Hand-over note: outdoor LED par light with remote zoom

The customer rents lighting to open-air festivals. They want one weatherproof colour-mixing wash light that can hang from truss or stand on the stage floor. Expected volume is 4,000 a year.

**Light**
- Red, green, blue and white, mixed well enough that shadows show no coloured edges.
- At least 150 W into the LEDs.
- Beam set over DMX, from 10 degrees or narrower to 40 degrees or wider.
- Address set at the light itself.

**Power and cables**
- 100 to 240 V mains. Ten lights must run from one 16 A, 230 V circuit, so 350 W each at most.
- Mains and DMX both loop through. Their cables use locking mains connectors and 3-pin XLR, in standard D-size cut-outs (24 mm hole, two screws 19 x 24 mm apart). Plugs are 80 mm long.

**Weather**
- IP65. Full output all evening in 30 C air.

**Size and mass**
- 10 kg at most.
- Packed, it must fit a case cell of 350 x 350 x 400 mm, with everything that sticks out.

**Hanging**
- One M12 bolt to their pipe clamps, whose foot is 50 mm wide, plus a separate point for a safety cable.
- The hanger must not let go at ten times the light's weight.
- Tilt of at least 150 degrees, set by hand without tools. Once locked, the aim must hold with 20 N pulling on the plugs.

**On the floor**
- It stands without loose parts and aims anywhere from 40 degrees above the horizon to straight up, with all plugs in.
- It must not tip on a 10 degree slope with four cables connected.

# The design

**1. The loads behind the brief**

- I plan for 8.7 kg, which is 85 N. The hanger must therefore survive 850 N.
- Plug ends lie about 192 mm from the tilt axis, so 20 N there gives up to 3.8 N m. The head's own unbalance is estimated at 0.5 N m. The tilt lock must hold 4.3 N m.

**2. Nineteen short light cells, not one large lens**

- A single lens across a 190 mm opening, with a focal length of 0.7 times its width, needs 133 mm ahead of the source. Small cells need about 39 mm. The single lens would stretch a 304 mm light to about 398 mm, past the 350 mm limit.
- I use 19 four-colour emitters in rings of 1, 6 and 12, on radii of 37 and 74 mm, under 34 mm lenses.
- Each emitter feeds a square silicone rod, 23 mm long, that widens from 3 to 5.2 mm. The rod blends the four dies into one spot, so the lens doesn't project them separately.
- Power: 76 dies x 0.92 A x about 3 V = 210 W.

**3. Zoom by moving the lenses**

- The lenses move and the LEDs stay bolted to their cooling.
- One plano-convex acrylic lens of 39 mm focal length would be about 12 mm thick. It would cool slowly in the mould and tend to sink. Two identical plates, 5.8 mm thick at the lens, share the power. Their two extra surfaces lose about 8% of the light.
- A 5.2 mm spot at 39 mm subtends 7.6 degrees, which sets the narrow end.
- The centre is taken by a lens, and one off-centre drive would cock the plates. Three linear steppers on a 51 mm radius drive and guide them.
- Travel is 26 mm. The plates stop 1.5 mm from the rods and 3 mm from the window. The fine screw threads hold the setting without power.

**4. A wet, open middle between two dry rooms**

- Of the 210 W, about 160 W becomes heat at the LED floor. Without a fan, at 8 W/m2K and a 40 K rise, that needs 0.5 m2 of fin. The heat sink has about 0.22 m2, so it gets a 92 mm IP67 fan.
- The fan sits in open air, between the sealed optics in front and the sealed electronics behind. A baffle separates its intake from the warm outflow.
- The heat sink has 34 outer and 24 inner fins.
- The LED circuit is 0.4 mm FR4 with filled vias on a 1.5 mm aluminium core, bedded in thermal paste.
- The power supply lies on a milled seat of the bulkhead, whose other face is in the fan's intake air.

**5. Joints that set their own seal squeeze**

- Housing flanges close metal to metal, so groove depth alone sets the O-ring squeeze at 25%. The rear cover's 2 mm gasket is stopped at 1.55 mm.
- Two ducts carry the looms across the open gap and join the dry rooms. One membrane breather then serves both.
- The sockets sit in a recess of the underside, facing backwards.

**6. Tilt lock away from the pivot**

- Each knob's M8 stud runs in an arc slot 23.5 mm from the pivot. The slot's ends stop the tilt at 190 degrees in total.
- 2 N m on a knob gives about 1,250 N in the stud. Counting one friction face a side at a wet coefficient of 0.1: 0.1 x 1,250 N x 23.5 mm x 2 = 5.9 N m, against 4.3.
- Disc springs at the pivots keep some drag when the knobs are loose, to keep the head from dropping. Whether that drag beats the 0.5 N m unbalance and the cables' weight isn't shown yet; it has to be worked out from the spring force, with the play in the parts.

**7. One yoke hangs, two yokes stand**

- The outer yoke is 40 x 3 mm strap. It collapses by yielding right through at the clamp's edge and at the arms, 104.5 mm apart, so in S355 it carries at most 4 x 355 MPa x 90 mm3 / 104.5 mm = 1,220 N. I estimate a permanent bend at about 8 times the weight and collapse at about 13. S235 would carry at most 810 N, short of 850.
- An inner yoke hinges 63 mm from the pivot and opens 68 degrees against a stop. It stays on the light, so standing takes no loose parts. The light's weight pushes it onto that stop. Folded, it lies inside the outer yoke, and a 26 mm hole lets the clamp bolt's washer and socket through.
- Standing, the pivot is 232 mm up and the yokes touch the floor 196 mm apart, 54 mm of it behind the pivot. Arms 30 mm shorter would leave 36 mm behind a pivot 207 mm up, and the light would tip at about 9 degrees with its cables on.
- The safety eye screws into a boss on the top rim of the heat sink, which carries the pivots. On the rear cover, a fall would load the cover's ten M3 screws.

**Making, at 4,000 a year**

- *Bezel, spacer, heat sink, bulkhead, rear cover:* die-cast A380, which gives fins, ducts and bosses in one piece. It asks for draft, cored bulges and milled sealing faces. Powder coat, with threads, seals and thermal faces masked.
- *Yokes:* laser-cut, bent and powder-coated. Holes stay clear of the bends.
- *Lens plates, rods, optic holder, clamp ring, key caps, knobs:* injection-moulded. Optical faces need polished tools and gates at the edge.
- *Pivot bushes:* turned aluminium. *Sleeve nuts:* cold-headed stainless.
- *Friction pads, display pane, optic mask, LED core:* laser-cut sheet.
- *Gasket, baffle, glare mask:* die-cut.
- *Bought:* tempered window 204 x 4 mm, O-rings, actuators, 48 V 300 W supply, fan, sockets, fuse holder, breather, M8 eye bolt, springs and screws.

**Assembly**

1. Screw the LED board and actuators to the heat sink, connect their looms and lead these out through the ducts. Add the holder with its rods and mask.
2. Fix both lens plates to the spindles and run the zoom.
3. Snap window, seal and clamp ring into the bezel. Add spacer and bezel; tighten 14 M4 screws crosswise.
4. Fit fan, baffle and guard. Lead the looms through the bulkhead, then fit it and the supply.
5. Fit the rear cover with its sockets, keys and control board; wire, earth and close it. Screw the safety eye into the heat sink.
6. Join the yokes, then add the head, friction pads, pivots and knobs.
7. Test for leaks, earth and insulation.

**Check against the brief**

| Target | Verdict |
|---|---|
| Colour mixing | To be tested |
| 150 W into the LEDs | About 210 W by calculation; to be measured |
| Beam 10 to 40 degrees | Estimated 8 to 48; to be tested |
| DMX zoom, address at the light | To be tested with the firmware: DMX sockets, control board, display and four keys are there |
| 100 to 240 V, 350 W, ten a circuit | Met in running: 100 to 250 V supply; LEDs, fan and actuators take 210 + 2 + 8 = 220 W, which leaves 130 W for losses. At 300 W each, ten draw 13 A at 230 V. The inrush when ten are switched on together has to be worked out from the supply's data |
| Loop-through, D-size sockets | Met: an inlet and an outlet each for mains and DMX, in 24 mm holes with screws 19 x 24 mm apart |
| IP65 | To be tested |
| Full output in 30 C air | To be tested. Junctions are estimated at 104 C in 35 C air |
| 10 kg | Met: 8.7 kg |
| 350 x 350 x 400 mm | Met: 304 x 318 x 393 mm over fuse holder, knobs and yoke (271 + 122 mm high), packed with the safety eye toward the crossbar. With the eye turned away it is about 428 mm high and doesn't fit |
| M12 bolt, safety point | Bolt met: 13 mm hole. The safety point is an M8 eye in the heat sink; its hold is still to be drop-tested |
| Ten times the weight | Collapse estimated at 13 times, permanent bend at 8; to be tested |
| Tilt 150 degrees, no tools | 190 degrees between the slot's ends when hung. To be tested with the safety cable on: the eye passes the folded leg by about 104 mm, but at one end of the tilt the cable must reach round the head |
| Aim holds at 20 N | 5.9 against 4.3 N m; to be tested wet |
| Floor aim 40 degrees to vertical | **Missed** with cables on, near 54 degrees and near vertical. The head reaches 31 degrees to vertical, and the plugs clear the floor by about 35 mm near vertical and the open leg by about 30 mm near 54 degrees. Arms 30 mm shorter would leave only about a centimetre and a few millimetres. The cables must bend in those gaps, and a 10 mm mains cable, bent no tighter than four times its thickness, wants about 45 mm. A trial with the customer's cables must show what they need; any further room has to be worked out and isn't in the model |
| 10 degree slope, four cables | Met by calculation: with 54 mm of base behind the pivot and the pivot 232 mm up, it tips at about 13 degrees bare, and the cables take off about 1, which leaves 12 |

**Weak spots still open**

- Worst-case play can put outer lenses about 0.45 mm off their emitters, against the 0.3 mm I aim for. The spindles' fit in the plates and actuators must be tightened.
- The safety eye's thread is cut in cast aluminium. This needs a drop test.
- At one end of the tilt the safety eye faces away from the truss. A cable long enough for that hangs slack at the other end, so the rigger must hook it up short after aiming. The customer must say whether his riggers can rely on that; if not, the eye needs another place.
- The LED drivers' transistors are estimated at 119 to 136 C, against a limit of 150. Measure them on the first unit.
- The looms pass the ducts in sleeves without grommets, so that their plugs fit through. A shake test must show that the edges don't wear the sleeves.
- The glare mask has webs of only 0.3 mm between the plate sockets and the nearest outer lenses. They may tear in die-cutting; if so, each socket hole must be merged with its neighbouring lens hole.

design.py (build123d, millimetres) builds the pieces and their assembly, and ends with product, the parts list, where each made piece names the folder of its shop programs. Its other words: bodies: what moves as one, the first standing still; joins: how the copies of a body hold; joints: a tree, each at 0 in the pose drawn; after: joints that move first; holds_by: the pair that keeps a setting, or hand, or load; lifted: off the floor for this move; stops: copies that meet at the end of a range; cables: drawn only; order: each copy with the way it comes from, and how far; show: about six seconds of the product at work; comes_out: pulls right out; yearly: how many are made in a year; spec: the ratings, loads, sizes and flows of such a product. Part 1 of 2:

FILE: design.py
"""Weatherproof LED zoom PAR: 19 RGBW emitters, three zoom actuators, double yoke."""
import math

from build123d import *


def polar(radius, *angles):
    return [(radius * math.cos(math.radians(a)), radius * math.sin(math.radians(a))) for a in angles]


def fourfold(*angles):
    return [b for a in angles for b in (a, 180 - a, 180 + a, -a)]


# Head: z runs along the beam from the pivot axis, x along the pivot axis.
FRONT, LEDGE, SEAM, FLOOR, FIN_ROOT, FIN_END = 117, 77, 73, 38, 32, -27
BULKHEAD, JOINT, FLANGE, STEP, REAR = -45, -56, -62, -117, -174
BODY_R, FRONT_R, OPENING_R, FOOT_R, FLANGE_R, COVER_R = 119.5, 105, 97, 108.5, 122, 104
WALL, DRAFT, SKIRT_Y, BELLY_Y = 3, 1.3, -61.5, -68
PAD_X, PAD_W, PAD_END, CHEEK_W = 125, 36, -35, 79
BEZEL_RIBS = [*fourfold(18, 36, 54, 72), 90, 270]
FINS = [*fourfold(*range(18, 90, 9)), 90, 270]
COVER_RIBS = [b for a in (-29, 29, 46, 63) for b in (a, 180 - a)]
BEZEL_SCREWS = polar(114, *fourfold(14, 42, 63), 86, 266)
COVER_SCREW_R, COVER_SCREW_ANGLES = 118.5, [*fourfold(35, 55), 90, 270]
COVER_SCREWS = polar(COVER_SCREW_R, *COVER_SCREW_ANGLES)
DIMPLES = polar(101.5, *fourfold(45))

# Seals and ducts
SEAL, WINDOW_SEAL, DUCT_SEAL = (213, 2.5), (197, 3.5), (17, 2)  # O-rings: bore, cord
SQUEEZE, GROOVE_W, GASKET_T, GASKET_GAP, LAND_R = 0.25, 1.4, 2, 1.55, 117.8
GLASS_D, GLASS_T, GLASS_Z = 204, 4, 106.8
LIP = GLASS_Z + GLASS_T + (1 - SQUEEZE) * WINDOW_SEAL[1]
CATCH_Z, CATCH_W, CATCH_R, CATCH_PLAY, BARB_W = SEAM + 4, 4, 105.3, 0.7, 14  # the clamp ring's barbs snap into the bezel and centre it
DUCT_X, DUCT_D, DUCT_MOUTH, DUCT_END = 93, 15, 18.5, 25  # the looms' plugs pass end on
DUCTS, POSTS, POST_DEPTH = polar(DUCT_X, 0, 180), polar(90, *fourfold(18), 90, 270), 15  # a post on each side of a duct

# Optics and zoom
LENSES = [(0, 0), *polar(37, *range(0, 360, 60)), *polar(74, *range(0, 360, 30))]
LENS_D, PLATE_R, PLATE_Z, FILM_T = 34, 94.5, 81, 0.3
LENS_H, PLATE_T, PLATE_PITCH = 4, 1.8, 6
DRIVE_R, DRIVE_ANGLES = 51, (30, 150, 270)
DRIVES = polar(DRIVE_R, *DRIVE_ANGLES)

# Light engine
ZOOM_IN, ZOOM_OUT = 15, 11  # 1.5 to 27.5 from the rods: a beam of 48 to 8 degrees
MOTOR_D, MOTOR_H, EAR, EAR_T, SOCKET_H, SOCKET_T = 20, 18, 13, 1, PLATE_PITCH - PLATE_T, 2
SPIGOT, SPIGOT_SLOT, SPIGOT_H = (6, 4.8), (6.8, 5), PLATE_PITCH + SOCKET_T + 0.1  # the screws seat on the spindles; the plates are free to grow
MOTOR_SCREWS = polar(DRIVE_R - EAR, *DRIVE_ANGLES) + polar(DRIVE_R + EAR, *DRIVE_ANGLES)
PILLARS, LED_SCREWS = polar(DRIVE_R, 90, 210, 330), polar(63, *fourfold(15, 75))
FLOOR_SCREWS = MOTOR_SCREWS + PILLARS + LED_SCREWS
PCB_T, CORE_T, LED_BOARD_T, LED_BOARD_R, EMITTER_H, WELL_D = 1.6, 1.5, 0.4, 86, 1.2, 8
LED_Z, WELL_Z = FLOOR + CORE_T + LED_BOARD_T, FLOOR - ZOOM_IN - ZOOM_OUT - 2
ROD_Z, ROD_L, ROD_TIP, ROD_IN, ROD_OUT = LED_Z + EMITTER_H + 0.4, 18.5, 4.5, 3, 5.2
LUG_SPAN, LUG_T, MASK_T, HOLDER_R, PEG_D, PEG_L = 11, 1.2, 1, 82, 5.4, 1.6
HOLDER_Z, SLEEVE_Z = ROD_Z + ROD_L, ROD_Z + 3
LED_HOLES = [(MOTOR_SCREWS + LED_SCREWS, 3.2), (PILLARS, PEG_D + 0.2), (DRIVES, WELL_D)]
CELLS = [Pos(x, y) * Rot(0, 0, math.degrees(math.atan2(y, x))) for x, y in LENSES]
LOOM_PLUGS = polar(55, 0, 180)

# Fan: it draws from the gap behind the baffle and blows at the floor and out between the fins
FAN, FAN_T, FAN_PITCH, GUARD_T, BAFFLE_R, BAFFLE_T = 92, 25, 82.5, 1.6, 100, 1
FAN_Z = FIN_END + FAN_T - 0.5
BAFFLE_Z = FAN_Z - FAN_T - BAFFLE_T
FAN_SCREWS = [(u * FAN_PITCH / 2, v * FAN_PITCH / 2) for u in (-1, 1) for v in (-1, 1)]
GLAND, GLAND_Z = (0, 72), BULKHEAD - 7.5

# Electronics and rear panel
SUPPLY, SUPPLY_Y, SUPPLY_Z, SEAT = (127, 76, 38), 18, -55, (152, 79)
SUPPLY_EARS = [(x, y) for x in (-69, 69) for y in (-30, 30)]
SUPPLY_SCREWS = [(x, y + SUPPLY_Y) for x, y in SUPPLY_EARS]
PANE, PANE_T, PANE_LAND, DISPLAY_Y = (37, 27), 1.5, 6, 36
KEY_Y, KEY_PITCH, KEY_D, KEY_SKIRT, KEY_SQUEEZE = 8, 18, 8, 14.6, 1.2
KEYS = [(KEY_PITCH * k, KEY_Y) for k in (-1.5, -0.5, 0.5, 1.5)]
BOARD_Z = REAR + 13.5
BOARD_OUTLINE = [(-72, -12, 3), (72, -12, 3), (72, 58, 3), (52, 78, 3), (-52, 78, 3), (-72, 58, 3)]
BOARD_SCREWS = [(s * x, y) for s in (-1, 1) for x, y in ((42, 2), (66, 46))] + [(0, 16)]
BOARD_PLUGS = {"LED A": (-66, 26), "LED B": (66, 26), "48 V": (58, -4), "fan": (35, -7), "DMX in": (-50.5, -7), "DMX out": (-63, -7),
               "motor 1": (0, -7), "motor 2": (-20, -7), "motor 3": (20, -7)}
RECESS_X, RECESS_Y, PANEL = 72, -24, -103  # the sockets lie in a recess of the underside, which takes plugs 80 long
SOCKETS = [(35 * k, -45) for k in (1.5, 0.5, -0.5, -1.5)]
SOCKET_D, SOCKET_FLANGE, SOCKET_HOLES = 24, (26, 31, 3.5), [(9.5, 12), (-9.5, -12)]  # D-series cut-out: from behind, top left and bottom right
SOCKET_SCREWS = [(x + u, y + v) for x, y in SOCKETS for u, v in SOCKET_HOLES]
FUSE, VENT = (86, -4), (-86, -4)
EARTH, BOND = (87, -28), (74, -50)  # earth screws of cover and bulkhead, on bare bosses
EARTH_Z, BOND_Z, BOSS_Z, FITTING_Z, WIRING_Z, LOOP_Z = REAR + 15, BULKHEAD - 12, PANEL + 10.5, REAR + 9, REAR + 48, PANEL + 45
PANEL_SEAL_T, PANEL_GAP = 1, 0.8

# Yokes: z runs from the crossbar to the pivot.
YOKE_X, YOKE_T, YOKE_L, STRAP, YOKE_BEND = 128, 3, 271, 40, 31
DISC_R, DISC_TOP, LOCK_R, SLOT_W, SLOT_END = 40, 16, 23.5, 9, 95
CLAMP_D, CLAMP_PITCH, SIDE_HOLE_D, ACCESS_D = 13, 57, 6, 23  # the middle hole takes an M12 clamp bolt
BOLT_ACCESS_D = 26  # the leg's middle hole passes that bolt's washer and socket
HINGE, STOP_R, SPREAD = 63, 12, 68
LEG_T, LEG_L, LEG_W, LEG_BEND, LEG_FLAT = 2.5, 201, 26, 30, 82
SINK_D = 8.4
LEG_EYE, SLEEVE_D, SLEEVE_AF, SLEEVE_T, LEG_GAP, PIVOT_GAP = 19.5, 8, 10, 1.7, 1, 0.9
LEG_SPRING, PIVOT_SPRING = (16, 8.2, 0.7, 1.15), (20, 12.2, 0.5, 1.1)  # disc springs: outside, bore, thickness, free height
LEG_X = YOKE_X - LEG_GAP - LEG_T
BUSH_D, BUSH_BORE, BUSH_FLANGE, BUSH_T, BUSH_X = 12, 8.2, 20, 3, YOKE_X + YOKE_T + PIVOT_GAP
KNOB_R, KNOB_GRIP, KNOB_TOP, KNOB_TURN, WASHER_T, STUD_L = 23, 13.5, 159, 40, 1.6, 40
STUD_X = KNOB_TOP - 8.5
KNOB_X = YOKE_X + YOKE_T + WASHER_T

# Stance: the inner edges of both crossbars lie on the floor.
HEEL = Vector(-STRAP / 2, -YOKE_L)
TOE = Vector(0, -HINGE) + Vector(STRAP / 2, -LEG_L).rotate(Axis.Z, -SPREAD)
LEAN = math.degrees(math.atan2((TOE - HEEL).Y, (HEEL - TOE).X))
HEIGHT = -HEEL.rotate(Axis.Z, LEAN).Y
YOKE = Pos(0, 0, HEIGHT) * Rot(-LEAN, 0, 0)
LEG = YOKE * Pos(0, 0, -HINGE) * Rot(SPREAD, 0, 0)
HEAD = YOKE * Rot(SLOT_END, 0, 0)
SIDES = (Rot(0, -90, 0), Rot(0, 90, 0))
PAD_HOLES, PAD_DEPTH = [Pos(0, 0, z) * side * Pos(0, 0, PAD_X) for side in SIDES for z in (0, -LOCK_R)], 16
EYE_Y, EYE_Z = 120, 14
EYE = Pos(0, EYE_Y, EYE_Z) * Rot(-90, 0, 0) * Rot(0, 0, 90)  # the safety eye's seat on the heat sink; its ring lies in the plane of the tilt
ADD, CUT = Mode.ADD, Mode.SUBTRACT


def slope(length, angle=DRAFT):
    return abs(length) * math.tan(math.radians(angle))


def profile(*corners):
    """A face through the corners; a third value rounds that corner."""
    with BuildSketch() as sketch:
        Polygon(*[c[:2] for c in corners], align=None)
        for u, v, radius in (c for c in corners if len(c) == 3):
            fillet(sketch.vertices().sort_by_distance((u, v, 0))[0], radius)
    return sketch.sketch


def bow(foot, tip, rise, inner=90):
    """The outline of a rib: an arc from foot to tip, closed toward the axis."""
    with BuildSketch() as sketch:
        with BuildLine():
            SagittaArc(foot, tip, math.copysign(rise, foot[1] - tip[1]))
            Polyline(tip, (inner, tip[1]), (inner, foot[1]), foot)
        make_face()
    return sketch.sketch


def turned(section):
    with BuildPart() as part:
        with BuildSketch(Plane.XZ):
            add(section)
        revolve(axis=Axis.Z)
    return part.part


def wedge(z0, w0, z1, w1, root=0):
    """A slab about the xz plane, w0 wide at z0 and w1 at z1, with a root radius at z0."""
    foot = [(w0 / 2 + 2 * root, z0 + 1), (w0 / 2 + 2 * root, z0), (w0 / 2, z0, root)] if root else [(w0 / 2, z0)]
    half = [*foot, (w1 / 2, z1)]
    with BuildPart() as part:
        with BuildSketch(Plane.YZ):
            add(profile(*half, *[(-u, *rest) for u, *rest in reversed(half)]))
        extrude(amount=YOKE_X, both=True)
    return part.part


def blade(section, z0, w0, z1, w1, edge=0, root=0):
    """A drafted rib or fin on +x, with its outer edges rounded."""
    with BuildPart() as part:
        with BuildSketch(Plane.XZ):
            add(section)
        extrude(amount=max(w0, w1), both=True)
        add(wedge(z0, w0, z1, w1, root), mode=Mode.INTERSECT)
        if edge:
            inner = section.bounding_box().min.X
            fillet([e for e in part.edges() if abs((e @ 0).Z - (e @ 1).Z) > 1 and e.center().X > inner + 5], edge)
    return part.part


def around(shape, angles, mode=ADD):
    add([shape.rotate(Axis.Z, a) for a in angles], mode=mode)


def pegs(points, z0, d0, z1, d1=None, mode=ADD):
    """Round bosses or holes along z, d0 across at z0 and d1 at z1."""
    (z0, d0), (z1, d1) = sorted([(z0, d0), (z1, d1 or d0)])
    with Locations([(x, y, (z0 + z1) / 2) for x, y in points]):
        Cylinder(d0 / 2, z1 - z0, mode=mode) if d0 == d1 else Cone(d0 / 2, d1 / 2, z1 - z0, mode=mode)


def groove(ring, z, way, at=((0, 0),), draft=0):
    """The groove for an O-ring, sunk from the face at z; the ring clings to its inner wall."""
    bore, cord = ring
    inner, outer, depth = bore / 2, bore / 2 + GROOVE_W * cord, way * cord * (1 - SQUEEZE)
    flare = slope(depth, draft)
    ring = turned(profile((inner - flare, 0), (outer + flare, 0), (outer, depth), (inner, depth)))
    with Locations([(x, y, z) for x, y in at]):
        add(ring, mode=CUT)


def plinth(centre, size, corner, z0, z1, grow, mode=ADD):
    """A rounded rectangle at z0 that grows by so much a side up to z1."""
    sections = []
    for z, more in ((z0, 0), (z1, grow)):
        with BuildSketch(Plane.XY.offset(z), mode=Mode.PRIVATE) as section:
            with Locations(centre):
                RectangleRounded(size[0] + 2 * more, size[1] + 2 * more, corner + more)
        sections.append(section.sketch)
    loft(sections, ruled=True, mode=mode)


def disc(d, t, bore=0, holes=()):
    """A flat round piece; holes is a list of (points, diameter)."""
    with BuildPart() as part:
        with BuildSketch():
            Circle(d / 2)
            for points, size in [*holes, *[([(0, 0)], bore)] * bool(bore)]:
                with Locations(points):
                    Circle(size / 2, mode=CUT)
        extrude(amount=t)
    return part.part


def cast_bezel():
    with BuildPart() as part:
        add(turned(profile((0, SEAM), (BODY_R - 0.5, SEAM), (BODY_R - 0.7, LEDGE), (FOOT_R, LEDGE, 1),
                           (FRONT_R, FRONT - 0.7), (FRONT_R - 0.7, FRONT), (0, FRONT))))
        around(blade(bow((BODY_R - 1.4, LEDGE - 1), (FRONT_R - 0.5, FRONT - 2), 2.6), LEDGE - 1, 4.6, FRONT, 2.4, 0.8), BEZEL_RIBS)
        bulge = profile((90, SEAM), (PAD_X, SEAM), (PAD_X - 0.6, SEAM + 24, 36), (FRONT_R - 1.5, FRONT - 0.8), (90, FRONT - 0.8))
        around(blade(bulge, SEAM, PAD_W, FRONT, PAD_W - 5, 2), (0, 180))
        add(turned(profile((0, SEAM), (105, SEAM), (102.2, LIP), (OPENING_R, LIP), (OPENING_R + 0.6, FRONT), (0, FRONT))), mode=CUT)
        with BuildPart(mode=CUT):  # the bulges are cored
            add(turned(profile((111, SEAM), (PAD_X - WALL, SEAM), (PAD_X - WALL - 0.9, SEAM + 23, 24), (112.1, SEAM + 34, 1))))
            add(turned(profile((95, SEAM), (105.5, SEAM), (104.3, GLASS_Z + GLASS_T), (95, GLASS_Z + GLASS_T))))
            add(wedge(SEAM, PAD_W - 2 * WALL, FRONT, PAD_W - 2 * WALL - 5), mode=Mode.INTERSECT)
        pegs(DIMPLES, FRONT, 3, FRONT - 1.2, 2.5, CUT)
    return part.part


def make_bezel():
    with BuildPart() as part:
        add(cast_bezel())
        groove(SEAL, SEAM, 1)
        pegs([(0, 0)], CATCH_Z, 2 * CATCH_R, CATCH_Z + CATCH_W, mode=CUT)
        pegs(BEZEL_SCREWS, SEAM, 4.5, LEDGE + 0.1, mode=CUT)
    return part.part


def make_spacer():
    web = (FLOOR + SEAM) / 2
    with BuildPart() as part:
        add(turned(profile((105.4, FLOOR), (BODY_R + 0.2, FLOOR), (BODY_R - 0.3, SEAM), (102, SEAM), (102.3, SEAM - WALL), (104.4, SEAM - WALL, 1))))
        bulge = profile((112, FLOOR), (PAD_X + 0.5, FLOOR), (PAD_X, SEAM), (112, SEAM))
        around(blade(bulge, FLOOR, PAD_W + 1, SEAM, PAD_W, 2), (0, 180))
        for face, end in ((FLOOR, web - 2), (SEAM, web + 2)):  # cored from both faces
            with BuildPart(mode=CUT):
                add(turned(profile((110.6, face), (116.8, face), (116, end, 1), (111.4, end, 1))))
                pocket = profile((113, face), (PAD_X - WALL, face), (PAD_X - WALL - 0.8, end, 1), (113, end))
                around(blade(pocket, face, PAD_W - 2 * WALL, end, PAD_W - 2 * WALL - 1.6), (0, 180))
                pegs(BEZEL_SCREWS, face, 10, end, 11.6, CUT)
            pegs(BEZEL_SCREWS, face, 6, web, 4.5, CUT)
    return part.part


def cast_heat_sink():
    base, tip = FIN_ROOT, 2.4
    root, flare = tip + 2 * slope(base - FIN_END), slope(base - BULKHEAD)
    with BuildPart() as part:
        pegs([(0, 0)], base, 2 * BODY_R, FLOOR, 2 * BODY_R + 0.4)
        fin = profile((77, base), (BODY_R - 0.15, base), (BODY_R - 1, FIN_END, 8), (78.5, FIN_END, 4))
        around(blade(fin, base, root, FIN_END, tip, root=0.8), FINS)
        for start, first in ((20, 0), (47, 15)):  # inner fins
            fin = profile((start, base), (69, base), (68, FAN_Z + 3, 4), (start + 1, FAN_Z + 3, 4))
            around(blade(fin, base, root, FIN_END, tip, root=0.8), range(first, 360, 30))
        pad = profile((112, FLOOR), (PAD_X, FLOOR), (PAD_X, PAD_END), (PAD_X - 3.4, PAD_END), (PAD_X - 5, base, 1), (112, base))
        around(blade(pad, FLOOR, PAD_W + 1, PAD_END, PAD_W - 2), (0, 180))
        column = profile((PAD_X - 15.5, base), (PAD_X - 2, base), (PAD_X - 2, PAD_END + 3), (PAD_X - 14, PAD_END + 3, 2))
        around(blade(column, base, 18, PAD_END, 15.6), (0, 180))
        perch = profile((98, FLOOR), (EYE_Y, FLOOR), (EYE_Y, EYE_Z - 12), (99, EYE_Z - 12, 2))  # carries the safety eye
        around(blade(perch, FLOOR, 18, EYE_Z - 12, 16.4), [90])
        core = profile((112.5, FLOOR), (PAD_X - WALL, FLOOR), (PAD_X - WALL - 1, 7, 1.5), (113.5, 7, 1.5))
        around(blade(core, FLOOR, 10, 7, 8), (0, 180), CUT)
        with Locations([Pos(0, 0, -LOCK_R / 2) * side * Pos(0, 0, PAD_X - 5.5) for side in SIDES]):
            Cone(2.9, 3.5, 11, mode=CUT)
        # ducts, posts, bosses and wells for the spindles
        pegs(DUCTS, base, DUCT_END + 2 * flare, BULKHEAD, DUCT_END)
        pegs(POSTS, base, 8 + flare, BULKHEAD, 8)
        pegs(POSTS, FLOOR, 5.6, FLOOR - 20, 4, CUT)
        pegs(FLOOR_SCREWS, base, 8.6, FLOOR - 13, 8)
        pegs(polar(114, *fourfold(63)), base, 7.6, FLOOR - 13, 7)
        pegs(DRIVES, base, WELL_D + 6, WELL_Z - WALL, WELL_D + 4.5)
        pegs(DRIVES, FLOOR, WELL_D + 0.7, WELL_Z, WELL_D - 1.2, CUT)
        pegs(FAN_SCREWS, base, 9, FAN_Z, 8)
        pegs(DUCTS, FLOOR, DUCT_MOUTH + 1, FLOOR - 1, DUCT_MOUTH - 0.2, CUT)
        pegs(DUCTS, FLOOR, DUCT_MOUTH, BULKHEAD, DUCT_D, CUT)
    return part.part


def make_heat_sink():
    with BuildPart() as part:
        add(cast_heat_sink())
        groove(SEAL, FLOOR, -1)
        pegs(BEZEL_SCREWS, FLOOR, 4, FLOOR - 10, mode=CUT)
        pegs(FLOOR_SCREWS, FLOOR, 3, FLOOR - 9, mode=CUT)
        pegs(POSTS, BULKHEAD, 4, BULKHEAD + POST_DEPTH, mode=CUT)
        pegs(FAN_SCREWS, FAN_Z, 4, FAN_Z + 12, mode=CUT)
        with Locations([*PAD_HOLES, EYE]):
            Hole(4, PAD_DEPTH)
    return part.part


def make_baffle():  # parts the fan's intake from the fins' air
    holes = [(FAN_SCREWS, 4.5), (POSTS, 11), (DUCTS, DUCT_END + 3), ([GLAND], 9)]
    return disc(2 * BAFFLE_R, BAFFLE_T, FAN - 3, holes)


def cast_bulkhead():
    inside, land = BULKHEAD - 3.5, JOINT + GASKET_GAP
    with BuildPart() as part:
        pegs(COVER_SCREWS, inside, 13, land, 12.2)
        add(turned(profile((0, BULKHEAD), (FLANGE_R - 2, BULKHEAD), (FLANGE_R - 2, land), (0, land))), mode=Mode.INTERSECT)
        add(turned(profile((0, BULKHEAD), (FLANGE_R - 0.3, BULKHEAD, 0.8), (FLANGE_R, land), (LAND_R, land), (LAND_R - 0.5, inside, 1.5), (0, inside))))
        pegs(COVER_SCREWS, land, 5.4, JOINT, 5.2)  # stops that set the gasket's squeeze
        # a milled seat on which the supply's whole base lies in thermal paste, bosses and passages
        plinth((0, SUPPLY_Y), SEAT, 5, SUPPLY_Z, inside, 0.5)
        with BuildPart(mode=CUT):
            plinth((0, SUPPLY_Y), [v - 7 for v in SEAT], 2, SUPPLY_Z + 4, BULKHEAD, 0.5)
            pegs(SUPPLY_SCREWS, SUPPLY_Z + 4, 9, BULKHEAD, 8, CUT)
        pegs(DUCTS, inside, DUCT_END + 4, inside - 1, DUCT_END + 3)
        pegs([BOND], inside, 9, BOND_Z, 8.2)
        pegs([GLAND], inside, 20, GLAND_Z, 19)
        pegs([GLAND], BULKHEAD, 9, GLAND_Z, 9.9, CUT)
        pegs(DUCTS, BULKHEAD, DUCT_D - 0.6, inside - 1, DUCT_D, CUT)
        pegs(DUCTS, inside + 0.5, DUCT_D - 0.4, inside - 1, DUCT_D + 2.6, CUT)
        groove(DUCT_SEAL, BULKHEAD, -1, at=DUCTS, draft=9)
    return part.part


def make_bulkhead():
    with BuildPart() as part:
        add(cast_bulkhead())
        pegs(COVER_SCREWS, BULKHEAD, 3, JOINT, mode=CUT)
        pegs(POSTS, BULKHEAD, 4.5, JOINT, mode=CUT)
        pegs(SUPPLY_SCREWS, SUPPLY_Z, 3, SUPPLY_Z + 7.5, mode=CUT)
        pegs([BOND], BOND_Z, 4, BOND_Z + 9.5, mode=CUT)
        pegs([GLAND], BULKHEAD, 12, GLAND_Z, mode=CUT)  # M12 x 1.5
    return part.part

def cover_body(wall):
    """The rear cover's outside, or with a wall the room in it."""
    top = JOINT if wall else FLANGE
    with BuildPart() as part:
        add(turned(profile((0, top), (COVER_R + 2 - wall, top), (COVER_R - wall, REAR + wall, 5 - wall), (0, REAR + wall))))
        with BuildPart():
            crown = FLANGE_R - 1.5 - 1.2 * wall
            add(turned(profile((80, top), (crown, top), (crown - 1, FLANGE - 35, 200), (COVER_R + 1.5 - wall, REAR + wall, 5 - wall), (80, REAR + wall))))
            add(wedge(JOINT, CHEEK_W - 2 * wall, REAR, CHEEK_W - 2 * wall - 5), mode=Mode.INTERSECT)
        y, z = SKIRT_Y + wall, STEP + wall  # the underside steps back
        with BuildSketch(Plane.YZ):
            add(profile((-YOKE_X, top), (BELLY_Y + wall - 1.2, top), (BELLY_Y + wall, z, 2), (y - 1.3, z, 2), (y, REAR + wall, 5 - wall),
                        (y + 10, REAR + wall), (y + 10, REAR - 5), (-YOKE_X, REAR - 5)))
        extrude(amount=YOKE_X, both=True, mode=CUT)
        with BuildPart(mode=CUT) as recess:
            plinth((0, RECESS_Y - RECESS_X), [2 * RECESS_X + 2 * wall] * 2, 4 + wall, PANEL + wall, REAR - 1, 1.6)
            fillet(recess.edges().group_by(Axis.Z)[-1], 0.5 + wall / 2)
    return part.part


def cast_cover():
    inside = REAR + WALL
    with BuildPart() as part:
        add(cover_body(0))
        pegs([(0, 0)], JOINT, 2 * FLANGE_R, FLANGE, 2 * FLANGE_R - 0.4)
        around(blade(bow((FLANGE_R - 1, FLANGE + 1), (COVER_R - 0.3, REAR + 7), 3.2, COVER_R - 2), FLANGE + 1, 4.8, REAR + 7, 2.2, 0.8), COVER_RIBS)
        nib = profile((110, FLANGE), (FLANGE_R - 0.25, FLANGE), (FLANGE_R - 0.45, FLANGE - 9), (110, FLANGE - 9))
        around(blade(nib, FLANGE, 4, FLANGE - 9, 3), fourfold(10))
        add(cover_body(WALL), mode=CUT)
        pegs([(0, 0)], JOINT, 221, FLANGE + 3.5, 220, CUT)
        # socket panel and rear panel
        plinth((0, SOCKETS[0][1]), (2 * RECESS_X - 6, 34), 4, PANEL + WALL + 2, PANEL + WALL, 0.7)
        pegs(SOCKET_SCREWS, PANEL + WALL, 7.6, BOSS_Z, 6.8)
        pegs(SOCKETS, PANEL, SOCKET_D, BOSS_Z, SOCKET_D + 1.1, CUT)
        pegs(BOARD_SCREWS, inside, 8, BOARD_Z, 7)
        pegs([EARTH], inside, 10, EARTH_Z, 9)
        pegs([FUSE, VENT], inside, 20, FITTING_Z, 19)
        pegs([FUSE, VENT], REAR, 8.8, FITTING_Z, 9.9, CUT)
        plinth((0, KEY_Y), (len(KEYS) * KEY_PITCH + 2, KEY_PITCH + 2), 8, inside + 1.5, inside, 0.3)
        pegs(KEYS, inside, KEY_SKIRT, inside + 1.5, KEY_SKIRT + 0.4, CUT)
        pegs(KEYS, REAR, KEY_D, inside, KEY_D + 0.6, CUT)
        plinth((0, DISPLAY_Y), [v - 2 * PANE_LAND for v in PANE], 2, REAR, inside, 0.3, CUT)
        plinth((0, DISPLAY_Y), [v + 0.8 for v in PANE], 3, REAR + PANE_T, REAR, 0.2, CUT)
    return part.part


def make_cover():
    with BuildPart() as part:
        add(cast_cover())
        pegs(COVER_SCREWS, JOINT, 3.4, FLANGE, mode=CUT)
        pegs(SOCKET_SCREWS, PANEL, 3, PANEL + 8, mode=CUT)  # blind, so that no water passes the gaskets
        pegs(BOARD_SCREWS, BOARD_Z, 3, BOARD_Z - 9.5, mode=CUT)
        pegs([EARTH], EARTH_Z, 4, EARTH_Z - 10, mode=CUT)
        pegs([FUSE, VENT], REAR, 12, FITTING_Z, mode=CUT)  # M12 x 1.5
    return part.part


def make_gasket():
    with BuildPart() as part:
        with BuildSketch():
            Circle(FLANGE_R - 0.2)
            with BuildSketch(mode=CUT):
                Circle(LAND_R - 0.5)
                with Locations(COVER_SCREWS):
                    Circle(7, mode=CUT)
            with Locations([Rot(0, 0, a) * Pos(COVER_SCREW_R + 2.5, 0) for a in COVER_SCREW_ANGLES]):
                SlotCenterToCenter(5, 6, mode=CUT)
        extrude(amount=GASKET_T)
    return part.part


def make_clamp_ring():  # four barbs keep it and the window in the bezel; the spacer ring presses it home
    catch = CATCH_Z + CATCH_PLAY
    with BuildPart() as part:
        add(turned(profile((101.9, SEAM), (104.2, SEAM), (104.3, catch), (101.8, GLASS_Z, 0.5), (OPENING_R + 0.5, GLASS_Z),
                           (OPENING_R + 0.6, GLASS_Z - 2.2), (99.6, GLASS_Z - 2.2, 1))))
        with BuildPart(mode=Mode.PRIVATE) as barb:
            add(turned(profile((103, catch), (CATCH_R, catch), (CATCH_R - 0.05, catch + 0.5), (103.6, catch + 3.5), (103, catch + 3.5))))
            add(blade(profile((100, SEAM), (PAD_X, SEAM), (PAD_X, FRONT), (100, FRONT)), SEAM, BARB_W, FRONT, BARB_W - 3), mode=Mode.INTERSECT)
        around(barb.part, fourfold(45))
    return part.part


def make_zoom_plate():
    radius = (LENS_D ** 2 / 4 + LENS_H ** 2) / (2 * LENS_H)
    with BuildPart() as dome:
        with Locations((0, 0, PLATE_T + LENS_H - radius)):
            Sphere(radius)
        split(bisect_by=Plane.XY.offset(PLATE_T))
    with BuildPart() as part:
        pegs([(0, 0)], 0, 2 * PLATE_R, PLATE_T)
        with Locations(LENSES):
            add(dome.part)
        pegs(DRIVES, 0, 12, -SOCKET_H, 11.6)
        pegs(DRIVES, PLATE_T, 8.6, SOCKET_T - SOCKET_H, 8.2, CUT)
        with BuildSketch():
            with PolarLocations(DRIVE_R, len(DRIVES), DRIVE_ANGLES[0]):
                SlotOverall(*SPIGOT_SLOT)
        extrude(amount=-SOCKET_H, mode=CUT)
    return part.part


def make_glare_mask():
    return disc(2 * PLATE_R - 1, FILM_T, holes=[(LENSES, LENS_D - 1), (DRIVES, 12.4)])


def make_rod():  # a square light pipe of optical silicone: it mixes the four dies and narrows their cone to the lens
    with BuildPart() as part:
        for z, side in ((0, ROD_IN), (ROD_L, ROD_OUT), (ROD_L + ROD_TIP, ROD_OUT - 0.1)):
            with BuildSketch(Plane.XY.offset(z)):
                Rectangle(side, side)
        loft(ruled=True)
        with BuildSketch(Plane.XY.offset(ROD_L)):
            Rectangle(2.4, LUG_SPAN)
        extrude(amount=LUG_T)
    return part.part


def make_holder():  # round sleeves touch the rods at their corners only
    wide, narrow = (side * math.sqrt(2) + 0.1 for side in (ROD_OUT, ROD_IN))
    with BuildPart() as part:
        pegs([(0, 0)], HOLDER_Z - 2, 2 * HOLDER_R - 0.2, HOLDER_Z, 2 * HOLDER_R)
        pegs(LENSES, HOLDER_Z - 2, wide + 2.7, SLEEVE_Z, narrow + 3.4)
        pegs(PILLARS, HOLDER_Z - 2, 8.6, LED_Z, 8)
        pegs(PILLARS, HOLDER_Z, 8.6, HOLDER_Z + LUG_T, 8.4)
        pegs(PILLARS, LED_Z, PEG_D, LED_Z - PEG_L, PEG_D - 0.1)  # pegs that locate it in the LED board
        pegs(LENSES, HOLDER_Z, wide, ROD_Z, narrow, CUT)
        pegs(PILLARS, HOLDER_Z + LUG_T, 3.7, LED_Z - PEG_L, 3.2, CUT)
        pegs(DRIVES, HOLDER_Z, MOTOR_D + 2.2, HOLDER_Z - 2, MOTOR_D + 2, CUT)
    return part.part


def make_mask():  # holds the rods down by their lugs and square to their emitters
    with BuildPart() as part:
        add(disc(2 * HOLDER_R, MASK_T, holes=[(PILLARS, 3.4), (DRIVES, MOTOR_D + 2)]))
        with BuildSketch():
            with Locations(CELLS):
                RectangleRounded(ROD_OUT + 0.4, ROD_OUT + 0.4, 0.3)
        extrude(amount=MASK_T, mode=CUT)
    return part.part


def make_led_board():  # the circuit layer of the metal-core board
    return disc(2 * LED_BOARD_R, LED_BOARD_T, holes=LED_HOLES)


def make_led_core():  # laminated to the circuit layer, and bedded on the heat sink in thermal paste
    return disc(2 * LED_BOARD_R, CORE_T, holes=LED_HOLES)


def make_control_board():
    with BuildPart() as part:
        with BuildSketch():
            add(profile(*BOARD_OUTLINE))
            with Locations(BOARD_SCREWS):
                Circle(1.6, mode=CUT)
        extrude(amount=PCB_T)
    return part.part


def make_key():
    """z = 0 on the inside of the cover; the control board presses the skirt's bead against it, and the web gives."""
    button, skirt, bead = KEY_D / 2 - 0.5, KEY_SKIRT / 2, KEY_SQUEEZE / 2
    foot = BOARD_Z - REAR - WALL + bead
    return turned(profile((0, -WALL - 1.2), (button - 0.1, -WALL - 1.2, 1), (button, 0), (skirt - 2, 0), (skirt - 1.7, -bead), (skirt - 0.3, -bead),
                          (skirt, 0), (skirt + 0.2, foot), (skirt - 1.8, foot), (skirt - 2, 0.6, 0.5), (0, 0.6)))


def make_pane():  # bonded into the cover over the display
    with BuildPart() as part:
        with BuildSketch():
            RectangleRounded(*PANE, 3)
        extrude(amount=PANE_T)
    return part.part


def strap(inner, thickness, length, bend, top):
    """A U of sheet, wider than any blank, seen along y."""
    outer = inner + thickness
    with BuildPart() as part:
        with BuildSketch(Plane.XZ):
            add(profile((-outer, top), (-outer, -length, bend + thickness), (outer, -length, bend + thickness), (outer, top),
                        (inner, top), (inner, thickness - length, bend), (-inner, thickness - length, bend), (-inner, top)))
        extrude(amount=DISC_R + 1, both=True)
    return part.part


def arc_slot(radius, start, end, pin, width):
    """A slot that stops a pin at two angles, counted from straight down."""
    play = math.degrees((width - pin) / 2 / radius)
    with BuildSketch() as slot:
        SlotArc(Edge.make_circle(radius, Plane.XY, start + play - 90, end - play - 90), width)
    return slot.sketch


def yoke_arm(length):
    """One arm of the outer yoke, flat, with the pivot at the origin."""
    with BuildSketch() as arm:
        Circle(DISC_R)
        add(profile((-STRAP / 2, DISC_TOP), (STRAP / 2, DISC_TOP), (DISC_R + 4, 4), (DISC_R + 4, -DISC_R), (-DISC_R - 4, -DISC_R), (-DISC_R - 4, 4)), mode=Mode.INTERSECT)
        Rectangle(STRAP, length, align=(Align.CENTER, Align.MAX))
        fillet(arm.vertices().filter_by_position(Axis.Y, -DISC_R, -DISC_TOP), 30)
        add(arc_slot(LOCK_R, -SLOT_END, SLOT_END, 8, SLOT_W), mode=CUT)
        Circle(BUSH_D / 2 + 0.3, mode=CUT)
    return arm.sketch


def make_yoke():
    with BuildPart() as part:
        with BuildSketch(Plane.YZ):
            add(yoke_arm(YOKE_L))
        extrude(amount=YOKE_X + YOKE_T, both=True)
        add(strap(YOKE_X, YOKE_T, YOKE_L, YOKE_BEND, DISC_R), mode=Mode.INTERSECT)
        pegs([(0, 0)], -YOKE_L, CLAMP_D, YOKE_T - YOKE_L, mode=CUT)
        pegs(polar(CLAMP_PITCH, 0, 180), -YOKE_L, SIDE_HOLE_D, YOKE_T - YOKE_L, mode=CUT)
        with Locations([Pos(0, 0, -z) * side * Pos(0, 0, YOKE_X + YOKE_T) for side in SIDES for z in (HINGE, HINGE + STOP_R)]):
            CounterSinkHole(2.25, SINK_D / 2, YOKE_T, 90)
    return part.part


def leg_arm(length):
    """One arm of the inner yoke, flat, with its hinge at the origin."""
    with BuildSketch() as arm:
        Circle(LEG_EYE)
        Rectangle(LEG_W, length, align=(Align.CENTER, Align.MAX))
        Circle(SLEEVE_D / 2 + 0.25, mode=CUT)
        add(arc_slot(STOP_R, -SPREAD, 0, SLEEVE_D, SLEEVE_D + 0.5), mode=CUT)
    return arm.sketch


def make_leg():
    with BuildPart() as part:
        with BuildSketch(Plane.YZ):
            add(leg_arm(LEG_L))
        extrude(amount=YOKE_X, both=True)
        with BuildSketch(Plane.XY.offset(-LEG_L)):
            add(leg_foot())
        extrude(amount=LEG_T)
        add(strap(LEG_X, LEG_T, LEG_L, LEG_BEND, LEG_EYE), mode=Mode.INTERSECT)
        pegs([(0, 0)], -LEG_L, BOLT_ACCESS_D, LEG_T - LEG_L, mode=CUT)
        pegs(polar(CLAMP_PITCH, 0, 180), -LEG_L, ACCESS_D, LEG_T - LEG_L, mode=CUT)
    return part.part


def leg_foot():
    """The widened middle of the inner yoke."""
    end = LEG_X - LEG_BEND
    half = [(LEG_FLAT, -STRAP / 2), (end, -LEG_W / 2), (end, LEG_W / 2), (LEG_FLAT, STRAP / 2)]
    return profile(*half, *[(-x, -y) for x, y in half])


def make_friction_pad():
    with BuildPart() as part:
        with BuildSketch():
            with Locations((LOCK_R / 2 - 1, 0)):
                SlotCenterToCenter(LOCK_R - 2, 26)
            Circle(BUSH_D / 2 + 0.3, mode=CUT)
            with Locations((LOCK_R, 0)):
                Circle(4.5, mode=CUT)
        extrude(amount=YOKE_X - PAD_X)
    return part.part


def make_bush():
    with BuildPart() as part:
        pegs([(0, 0)], 0, BUSH_FLANGE, BUSH_T)
        pegs([(0, 0)], 0, BUSH_D, PAD_X - BUSH_X)
        chamfer(part.edges().filter_by(GeomType.CIRCLE).group_by(Axis.Z)[-1], 0.4)
        Hole(BUSH_BORE / 2)
    return part.part


def make_sleeve_nut():  # its barrel is drawn tight to the outer yoke, so the leg can't undo it
    with BuildPart() as part:
        with BuildSketch():
            RegularPolygon(SLEEVE_AF / 2, 6, major_radius=False)
        extrude(amount=-SLEEVE_T)
        pegs([(0, 0)], 0, SLEEVE_D, LEG_T + LEG_GAP)
        Hole(2)
    return part.part


def make_knob():
    """About its stud, with z = 0 on the washer."""
    top = KNOB_TOP - KNOB_X
    with BuildSketch() as star:
        Circle(KNOB_R)
        with PolarLocations(KNOB_R + 8, 6):
            Circle(13, mode=CUT)
        fillet(star.vertices(), 4)
    with BuildPart() as part:
        loft([Pos(0, 0, z) * star.sketch.scale(size) for z, size in ((top - KNOB_GRIP, 1), (top, 0.98))])
        fillet(part.edges().group_by(Axis.Z)[-1], 1.2)
        loft([Pos(0, 0, z) * star.sketch.scale(size) for z, size in ((top - KNOB_GRIP, 0.88), (top - WALL, 0.86))], mode=CUT)
        pegs([(0, 0)], 0, 15.5, top - WALL, 20.5)
        add(make_stud().moved(Pos(0, 0, STUD_X - KNOB_X)), mode=CUT)
    return part.part


# Bought parts


def make_screw(d, length, head, height, key=0):
    """A socket cap screw, or without a key size a pan head with a cross recess."""
    with BuildPart() as part:
        add(turned(profile((0, -length), (d / 2, -length), (d / 2, 0), (head / 2, 0), (head / 2, height, height * (0.1 if key else 0.55)), (0, height))))
        with BuildSketch(Plane.XY.offset(height)):
            if key:
                RegularPolygon(key / 2, 6, major_radius=False)
            else:
                Rectangle(d, d / 4)
                Rectangle(d / 4, d)
        extrude(amount=-0.55 * height, mode=CUT)
    return part.part


def make_sunk_screw():
    with BuildPart() as part:
        add(turned(profile((0, -8), (2, -8), (2, -2), (3.75, -0.25), (3.75, 0), (0, 0))))
        with BuildSketch():
            Rectangle(4.4, 1)
            Rectangle(1, 4.4)
        extrude(amount=-1.8, mode=CUT)
    return part.part


def make_stud():
    with BuildPart() as part:
        with BuildSketch():
            RegularPolygon(6.5, 6, major_radius=False)
        extrude(amount=5.3)
        pegs([(0, 0)], 0, 8, -STUD_L)
    return part.part


def make_ring(bore, cord):
    with BuildPart() as part:
        Torus((bore + cord) / 2, cord / 2)
    return part.part


def make_disc_spring(outside, bore, t, height):  # drawn free
    rise = height / 2 - t
    return turned(profile((outside / 2, -height / 2), (outside / 2, -rise), (bore / 2, height / 2), (bore / 2, rise)))


def make_emitter():
    with BuildPart() as part:
        with Locations((0, 0, EMITTER_H / 2)):
            Box(5.6, 5.6, EMITTER_H)
    return part.part


def make_actuator():
    with BuildPart() as part:
        with BuildSketch():
            SlotCenterToCenter(2 * EAR, 7)
            with Locations(polar(EAR, 0, 180)):
                Circle(1.6, mode=CUT)
        extrude(amount=EAR_T)
        pegs([(0, 0)], 0, MOTOR_D, MOTOR_H - 3)
        pegs([(0, 0)], 0, 9, MOTOR_H)
        Hole(1.8)
        with Locations((0, MOTOR_D / 2 + 1, 5)):
            Box(9, 5, 5)
    return part.part


def make_spindle():
    """z = 0 under the rear zoom plate; the head and the tail collar are its stops."""
    nose, tail = LED_Z + MOTOR_H + ZOOM_IN - PLATE_Z + SOCKET_H, LED_Z - ZOOM_OUT - PLATE_Z + SOCKET_H
    with BuildPart() as part:
        with BuildSketch():
            RegularPolygon(4, 6, major_radius=False)
        extrude(amount=nose)
        with BuildSketch():
            SlotOverall(*SPIGOT)
        extrude(amount=SPIGOT_H)
        pegs([(0, 0)], 0, 3.5, tail)
        pegs([(0, 0)], tail, 5.5, tail - 1.5)
        pegs([(0, 0)], SPIGOT_H, 3, 0, mode=CUT)
    return part.part


def make_supply():
    length, width, height = SUPPLY
    with BuildPart() as part:
        with BuildSketch():
            Rectangle(length + 20, width)
            with Locations(SUPPLY_EARS):
                Circle(1.7, mode=CUT)
        extrude(amount=-1.5)
        with Locations((0, 0, -height / 2)):
            Box(length, width, height)
        with Locations((0, -width / 2 + 8, -height - 4)):
            Box(70, 12, 8)
    return part.part


def make_display():
    with BuildPart() as part:
        with Locations((0, 12, -3.5)):
            Box(10, 2.5, 7)
        with Locations((0, 0, -8.5)):
            Box(27, 27, 3)
    return part.part


def socket_flange(thickness):
    with BuildPart() as part:
        with BuildSketch():
            RectangleRounded(*SOCKET_FLANGE)
            Circle(SOCKET_D / 2 - 0.2, mode=CUT)
            with Locations(SOCKET_HOLES):
                Circle(1.55, mode=CUT)
        extrude(amount=thickness)
    return part.part


def make_socket():
    """A D-series socket with its cap on, z = 0 on its gasket."""
    with BuildPart() as part:
        add(socket_flange(-3))
        pegs([(0, 0)], -13, SOCKET_D - 0.4, 24)
        with Locations([(x, 0, 27) for x in (-7, 0, 7)]):
            Box(0.8, 4.8, 6)
    return part.part


def make_fitting(head, length):
    """A sealed M12 x 1.5 panel fitting, z = 0 on its washer."""
    with BuildPart() as part:
        with BuildSketch():
            RegularPolygon(8.5, 6, major_radius=False)
        extrude(amount=-4)
        pegs([(0, 0)], 0, 15, -head)
        pegs([(0, 0)], 0, 12, 10)
        pegs([(0, 0)], 0, 10, length)
    return part.part


def make_fan():
    with BuildPart() as part:
        with BuildSketch():
            RectangleRounded(FAN, FAN, 5)
            Circle(FAN / 2 - 1.5, mode=CUT)
            Circle(19)
            with Locations(FAN_SCREWS):
                Circle(2.15, mode=CUT)
        extrude(amount=-FAN_T)
        with BuildSketch():
            Rectangle(FAN, 4)
            Rectangle(4, FAN)
        extrude(amount=-2)
    return part.part


def make_guard():
    with BuildPart() as part:
        with BuildSketch():
            for r in range(FAN // 2 - 1, 10, -8):
                Circle(r + GUARD_T / 2)
                Circle(r - GUARD_T / 2, mode=CUT)
            for angle in (45, -45):
                Rectangle(FAN_PITCH * math.sqrt(2), GUARD_T, angle)
            with Locations(FAN_SCREWS):
                Circle(2.3 + GUARD_T)
                Circle(2.3, mode=CUT)
        extrude(amount=-GUARD_T)
    return part.part


def make_gland():
    with BuildPart() as part:
        with BuildSketch():
            RegularPolygon(7.5, 6, major_radius=False)
        extrude(amount=3.5)
        add(turned(profile((0, -8), (6, -8), (6, 5.5), (8.35, 5.5), (8.35, 17), (6, 22), (0, 22))))
        Hole(1.75)
    return part.part


def make_eye():
    with BuildPart() as part:
        with Locations((0, 0, 18.5)):
            Torus(14, 4, rotation=(90, 0, 0))
        pegs([(0, 0)], 0, 20, 6, 15)
        pegs([(0, 0)], 0, 8, -13)
    return part.part


def at(points, z, flip=False):
    return [HEAD * Pos(x, y, z) * Rot(180 * flip, 0, 0) for x, y in points]


def sides(frame, x, z=0):
    return [frame * Pos(0, 0, z) * Rot(0, 0, turn) * SIDES[1] * Pos(0, 0, x) for turn in (180, 0)]

def leg_pins(x):
    return sides(YOKE, x, -HINGE) + sides(YOKE, x, -HINGE - STOP_R)


if __name__ == "__main__":
    centre = [(0, 0)]
    m3x6, m3x8, m3x10, m3x30 = (make_screw(3, length, 5.6, 2.4) for length in (6, 8, 10, 30))
    m3x16, m4x16, m4x45, m8x25 = make_screw(3, 16, 5.5, 3, 2.5), make_screw(4, 16, 7, 4, 3), make_screw(4, 45, 7, 4, 3), make_screw(8, 25, 13, 8, 6)
    seal, duct_seal, socket, rod, emitter = make_ring(*SEAL), make_ring(*DUCT_SEAL), make_socket(), make_rod(), make_emitter()
    actuator, spindle, pad, bush, knob, stud = make_actuator(), make_spindle(), make_friction_pad(), make_bush(), make_knob(), make_stud()

    sunk_screw, sleeve_nut, key, zoom_plate = make_sunk_screw(), make_sleeve_nut(), make_key(), make_zoom_plate()
    leg_spring, pivot_spring = make_disc_spring(*LEG_SPRING), make_disc_spring(*PIVOT_SPRING)
    socket_gasket, fitting_seal, seated = socket_flange(PANEL_SEAL_T), disc(17, PANEL_SEAL_T, 12), (PANEL_GAP + PANEL_SEAL_T) / 2
    washer, plate_washer, sealing_washer = disc(16, WASHER_T, 8.4), disc(7, 0.5, 3.2), disc(7.2, 1, 4.1)
    lug, m4x8, m4x35 = disc(8, 0.8, 4.3), make_screw(4, 8, 8, 3.1), make_screw(4, 35, 8, 3.1)
    sunk = (1 - SQUEEZE) / 2
    mask_z, spigot_z = HOLDER_Z + LUG_T, PLATE_Z - SOCKET_H + SPIGOT_H
    assembly = Compound(children=[
        YOKE * make_yoke(),  # Outer yoke-1
        LEG * make_leg(),  # Inner yoke-1
        *[p * sunk_screw for p in leg_pins(YOKE_X + YOKE_T - 0.2)],  # Yoke screw
        *[p * sleeve_nut for p in leg_pins(LEG_X)],  # Sleeve nut
        *[p * leg_spring for p in sides(YOKE, YOKE_X - LEG_GAP / 2, -HINGE)],  # Leg spring
        *[p * pad for p in sides(HEAD, PAD_X)],  # Friction pad
        *[p * pivot_spring for p in sides(HEAD, BUSH_X - PIVOT_GAP / 2)],  # Pivot spring
        *[p * bush for p in sides(HEAD, BUSH_X)],  # Pivot bush
        *[p * m8x25 for p in sides(HEAD, BUSH_X + BUSH_T)],  # Pivot screw
        *[p * washer for p in sides(HEAD, YOKE_X + YOKE_T, -LOCK_R)],  # Knob washer
        *[p * Rot(0, 0, KNOB_TURN) * knob for p in sides(HEAD, KNOB_X, -LOCK_R)],  # Knob
        *[p * Rot(0, 0, KNOB_TURN) * stud for p in sides(HEAD, STUD_X, -LOCK_R)],  # Knob stud
        HEAD * make_heat_sink(),  # Heat sink-1
        HEAD * make_spacer(),  # Spacer ring-1
        HEAD * make_bezel(),  # Bezel-1
        *[p * m4x45 for p in at(BEZEL_SCREWS, LEDGE)],  # Bezel screw
        *[p * seal for p in at(centre, FLOOR - sunk * SEAL[1]) + at(centre, SEAM + sunk * SEAL[1])],  # Housing seal
        HEAD * Pos(0, 0, GLASS_Z + GLASS_T + sunk * WINDOW_SEAL[1]) * make_ring(*WINDOW_SEAL),  # Window seal-1
        HEAD * Pos(0, 0, GLASS_Z) * disc(GLASS_D, GLASS_T),  # Window-1
        HEAD * make_clamp_ring(),  # Clamp ring-1
        HEAD * Pos(0, 0, FLOOR) * make_led_core(),  # LED board core-1
        HEAD * Pos(0, 0, FLOOR + CORE_T) * make_led_board(),  # LED board-1
        *[HEAD * Pos(0, 0, LED_Z) * cell * emitter for cell in CELLS],  # LED emitter
        *[p * m3x8 for p in at(LED_SCREWS, LED_Z)],  # LED board screw
        HEAD * make_holder(),  # Optic holder-1
        *[HEAD * Pos(0, 0, ROD_Z) * cell * rod for cell in CELLS],  # Mixing rod
        HEAD * Pos(0, 0, mask_z) * make_mask(),  # Optic mask-1
        *[p * m3x30 for p in at(PILLARS, mask_z + MASK_T)],  # Holder screw
        *[p * Rot(0, 0, a) * actuator for p, a in zip(at(DRIVES, LED_Z), DRIVE_ANGLES)],  # Zoom actuator
        *[p * Rot(0, 0, a) * spindle for p, a in zip(at(DRIVES, PLATE_Z - SOCKET_H), DRIVE_ANGLES)],  # Actuator spindle
        *[p * m3x8 for p in at(MOTOR_SCREWS, LED_Z + EAR_T)],  # Actuator screw
        *[p * zoom_plate for p in at(centre, PLATE_Z + PLATE_PITCH) + at(centre, PLATE_Z)],  # Zoom lens plate
        HEAD * Pos(0, 0, PLATE_Z + PLATE_PITCH - FILM_T) * make_glare_mask(),  # Glare mask-1
        *[p * plate_washer for p in at(DRIVES, spigot_z)],  # Plate washer
        *[p * m3x6 for p in at(DRIVES, spigot_z + 0.5)],  # Plate screw
        HEAD * Pos(0, 0, FAN_Z) * make_fan(),  # Fan-1
        HEAD * Pos(0, 0, BAFFLE_Z) * make_baffle(),  # Fan baffle-1
        HEAD * Pos(0, 0, BAFFLE_Z) * make_guard(),  # Fan guard-1
        *[p * m4x35 for p in at(FAN_SCREWS, BAFFLE_Z - GUARD_T, True)],  # Fan screw
        HEAD * make_bulkhead(),  # Bulkhead-1
        at([GLAND], GLAND_Z - PANEL_GAP, True)[0] * make_gland(),  # Cable gland-1
        *[p * duct_seal for p in at(DUCTS, BULKHEAD - sunk * DUCT_SEAL[1])],  # Duct seal
        *[p * sealing_washer for p in at(POSTS, BULKHEAD - 4.5)],  # Bonded washer
        *[p * m4x16 for p in at(POSTS, BULKHEAD - 4.5, True)],  # Bulkhead screw
        HEAD * Pos(0, SUPPLY_Y, SUPPLY_Z) * make_supply(),  # Power supply-1
        *[p * m3x6 for p in at(SUPPLY_SCREWS, SUPPLY_Z - 1.5, True)],  # Supply screw
        HEAD * Pos(0, 0, JOINT + (GASKET_GAP - GASKET_T) / 2) * make_gasket(),  # Cover gasket-1
        HEAD * make_cover(),  # Rear cover-1
        *[p * m3x16 for p in at(COVER_SCREWS, FLANGE, True)],  # Cover screw
        HEAD * Pos(0, 0, BOARD_Z) * make_control_board(),  # Control board-1
        HEAD * Pos(0, DISPLAY_Y, BOARD_Z) * make_display(),  # Display-1
        *[p * m3x8 for p in at(BOARD_SCREWS, BOARD_Z + PCB_T)],  # Board screw
        HEAD * Pos(0, DISPLAY_Y, REAR) * make_pane(),  # Display pane-1
        *[p * key for p in at(KEYS, REAR + WALL)],  # Key cap
        *[p * socket_gasket for p in at(SOCKETS, PANEL - seated)],  # Socket gasket
        at(SOCKETS, PANEL - PANEL_GAP)[0] * socket,  # Mains inlet-1
        at(SOCKETS, PANEL - PANEL_GAP)[1] * socket,  # Mains outlet-1
        at(SOCKETS, PANEL - PANEL_GAP)[2] * socket,  # DMX input-1
        at(SOCKETS, PANEL - PANEL_GAP)[3] * socket,  # DMX output-1
        *[p * m3x10 for p in at(SOCKET_SCREWS, PANEL - PANEL_GAP - 3, True)],  # Socket screw
        *[p * fitting_seal for p in at([FUSE, VENT], REAR - seated) + at([GLAND], GLAND_Z - seated)],  # Fitting seal
        HEAD * Pos(*FUSE, REAR - PANEL_GAP) * make_fitting(12, 30),  # Fuse holder-1
        HEAD * Pos(*VENT, REAR - PANEL_GAP) * make_fitting(6, 10),  # Breather-1
        HEAD * EYE * make_eye(),  # Safety eye-1
        *[p * lug for p in at([EARTH], EARTH_Z) + at([BOND], BOND_Z, True)],  # Earth lug
        *[p * m4x8 for p in at([EARTH], EARTH_Z + 0.8) + at([BOND], BOND_Z - 0.8, True)],  # Earth screw
    ])


def copies(name, count):
    return [f"{name}-{k + 1}" for k in range(count)]


def point(x, y, z):
    return list((HEAD * Pos(x, y, z)).position)


def way(x, y, z, frame=HEAD):
    return list((frame * Pos(x, y, z)).position - frame.position)


def put(names, toward, travel):
    return {"put": [names] if isinstance(names, str) else names, "from": toward, "travel": travel}


def made(folder, material, finish, **more):
    return {"folder": folder, "material": material, "finish": finish, **more}


def thread(d, pitch, start, end, male=True):
    return [{"male": male, "d": d, "pitch": pitch, "from": [0, 0, start], "to": [0, 0, end]}]


def wire(d, colour, *points):
    """A cable in the head; at each point it runs parallel to the line through its neighbours."""
    ahead = [Vector(b) - Vector(a) for a, b in zip([points[0], *points[:-1]], [*points[1:], points[-1]])]
    return {"d": d, "finish": f"{colour} rubber", "through": [["head", point(*p), way(*v.normalized())] for p, v in zip(points, ahead)]}


def link(d, colour, start, end, z=WIRING_Z):
    """A wire in the rear room between two terminals, which it leaves along z."""
    return wire(d, colour, start, (*start[:2], z), (*end[:2], z), end)


def lead(colour, socket, k, end):
    """A wire from a socket, round the end of the supply, to a terminal in the rear room."""
    x, y, z = tab(socket, k)
    side = math.copysign(RECESS_X + 8 + 3 * k, x)
    return wire(3, colour, (x, y, z), (x, y + 4, LOOP_Z), (side, RECESS_Y - 6, LOOP_Z - 12), (side, RECESS_Y + 12, PANEL), (*end[:2], WIRING_Z), end)


def loom(d, start, bends, lane, plug):
    """A loom from the light engine, round (radius, angle) bends under the holder, through a duct to the control board."""
    path = [(*polar(r, a)[0], LED_Z + 6) for r, a in bends]
    x = math.copysign(DUCT_X, path[-1][0])
    duct = [(x, lane, z) for z in (LED_Z, FIN_ROOT, BULKHEAD, STEP + 20)]
    return wire(d, "white", start, *path, *duct, (*BOARD_PLUGS[plug], WIRING_Z), board_pin(plug))


def motor_lead(k, lane, *bends):
    start = Rot(0, 0, DRIVE_ANGLES[k]) * Pos(DRIVE_R + 4.5, MOTOR_D / 2 + 1, LED_Z + 5)
    return loom(2, tuple(start.position), [(74, DRIVE_ANGLES[k] + 15), *bends], lane, f"motor {k + 1}")


def tab(socket, k):
    return SOCKETS[socket][0] + 7 * k, SOCKETS[socket][1], PANEL - PANEL_GAP + 30


def terminal(x):
    return x, SUPPLY_Y + 8 - SUPPLY[1] / 2, SUPPLY_Z - SUPPLY[2] - 8


def board_pin(plug, shift=0):
    return BOARD_PLUGS[plug][0] + shift, BOARD_PLUGS[plug][1], BOARD_Z + PCB_T


BLACK, CASTING, STEEL, HANGER_STEEL = "#2e2e30 paint", "aluminium A380", "mild steel S235", "structural steel S355"
STAINLESS = {"finish": "stainless steel", "material": "stainless steel 304"}
SILICONE = {"finish": "black rubber", "material": "silicone"}
SPRING = {"finish": "stainless steel", "material": "stainless spring steel 301", "flexible": True}
UNIT = {"finish": "black plastic", "material": "PA6-GF30 V0"}
ACTUATOR = "linear stepper actuator 20 mm, 12 V 2.7 W, 26 mm stroke"
FORE, AFT, LEFT, RIGHT = way(0, 0, 1), way(0, 0, -1), [-1, 0, 0], [1, 0, 0]
EARTH_TAG, BOND_TAG = (EARTH[0], EARTH[1] - 3.5, EARTH_Z + 0.8), (BOND[0], BOND[1] - 3.5, BOND_Z - 0.8)
FUSE_IN, FUSE_OUT = ((FUSE[0] + x, FUSE[1], REAR - PANEL_GAP + 30) for x in (-3, 3))
ON_YOKE = ["Outer yoke-1", *copies("Yoke screw", 4), *copies("Sleeve nut", 4), *copies("Leg spring", 2)]
ON_ZOOM = [*copies("Zoom lens plate", 2), "Glare mask-1", *copies("Actuator spindle", 3), *copies("Plate washer", 3), *copies("Plate screw", 3)]
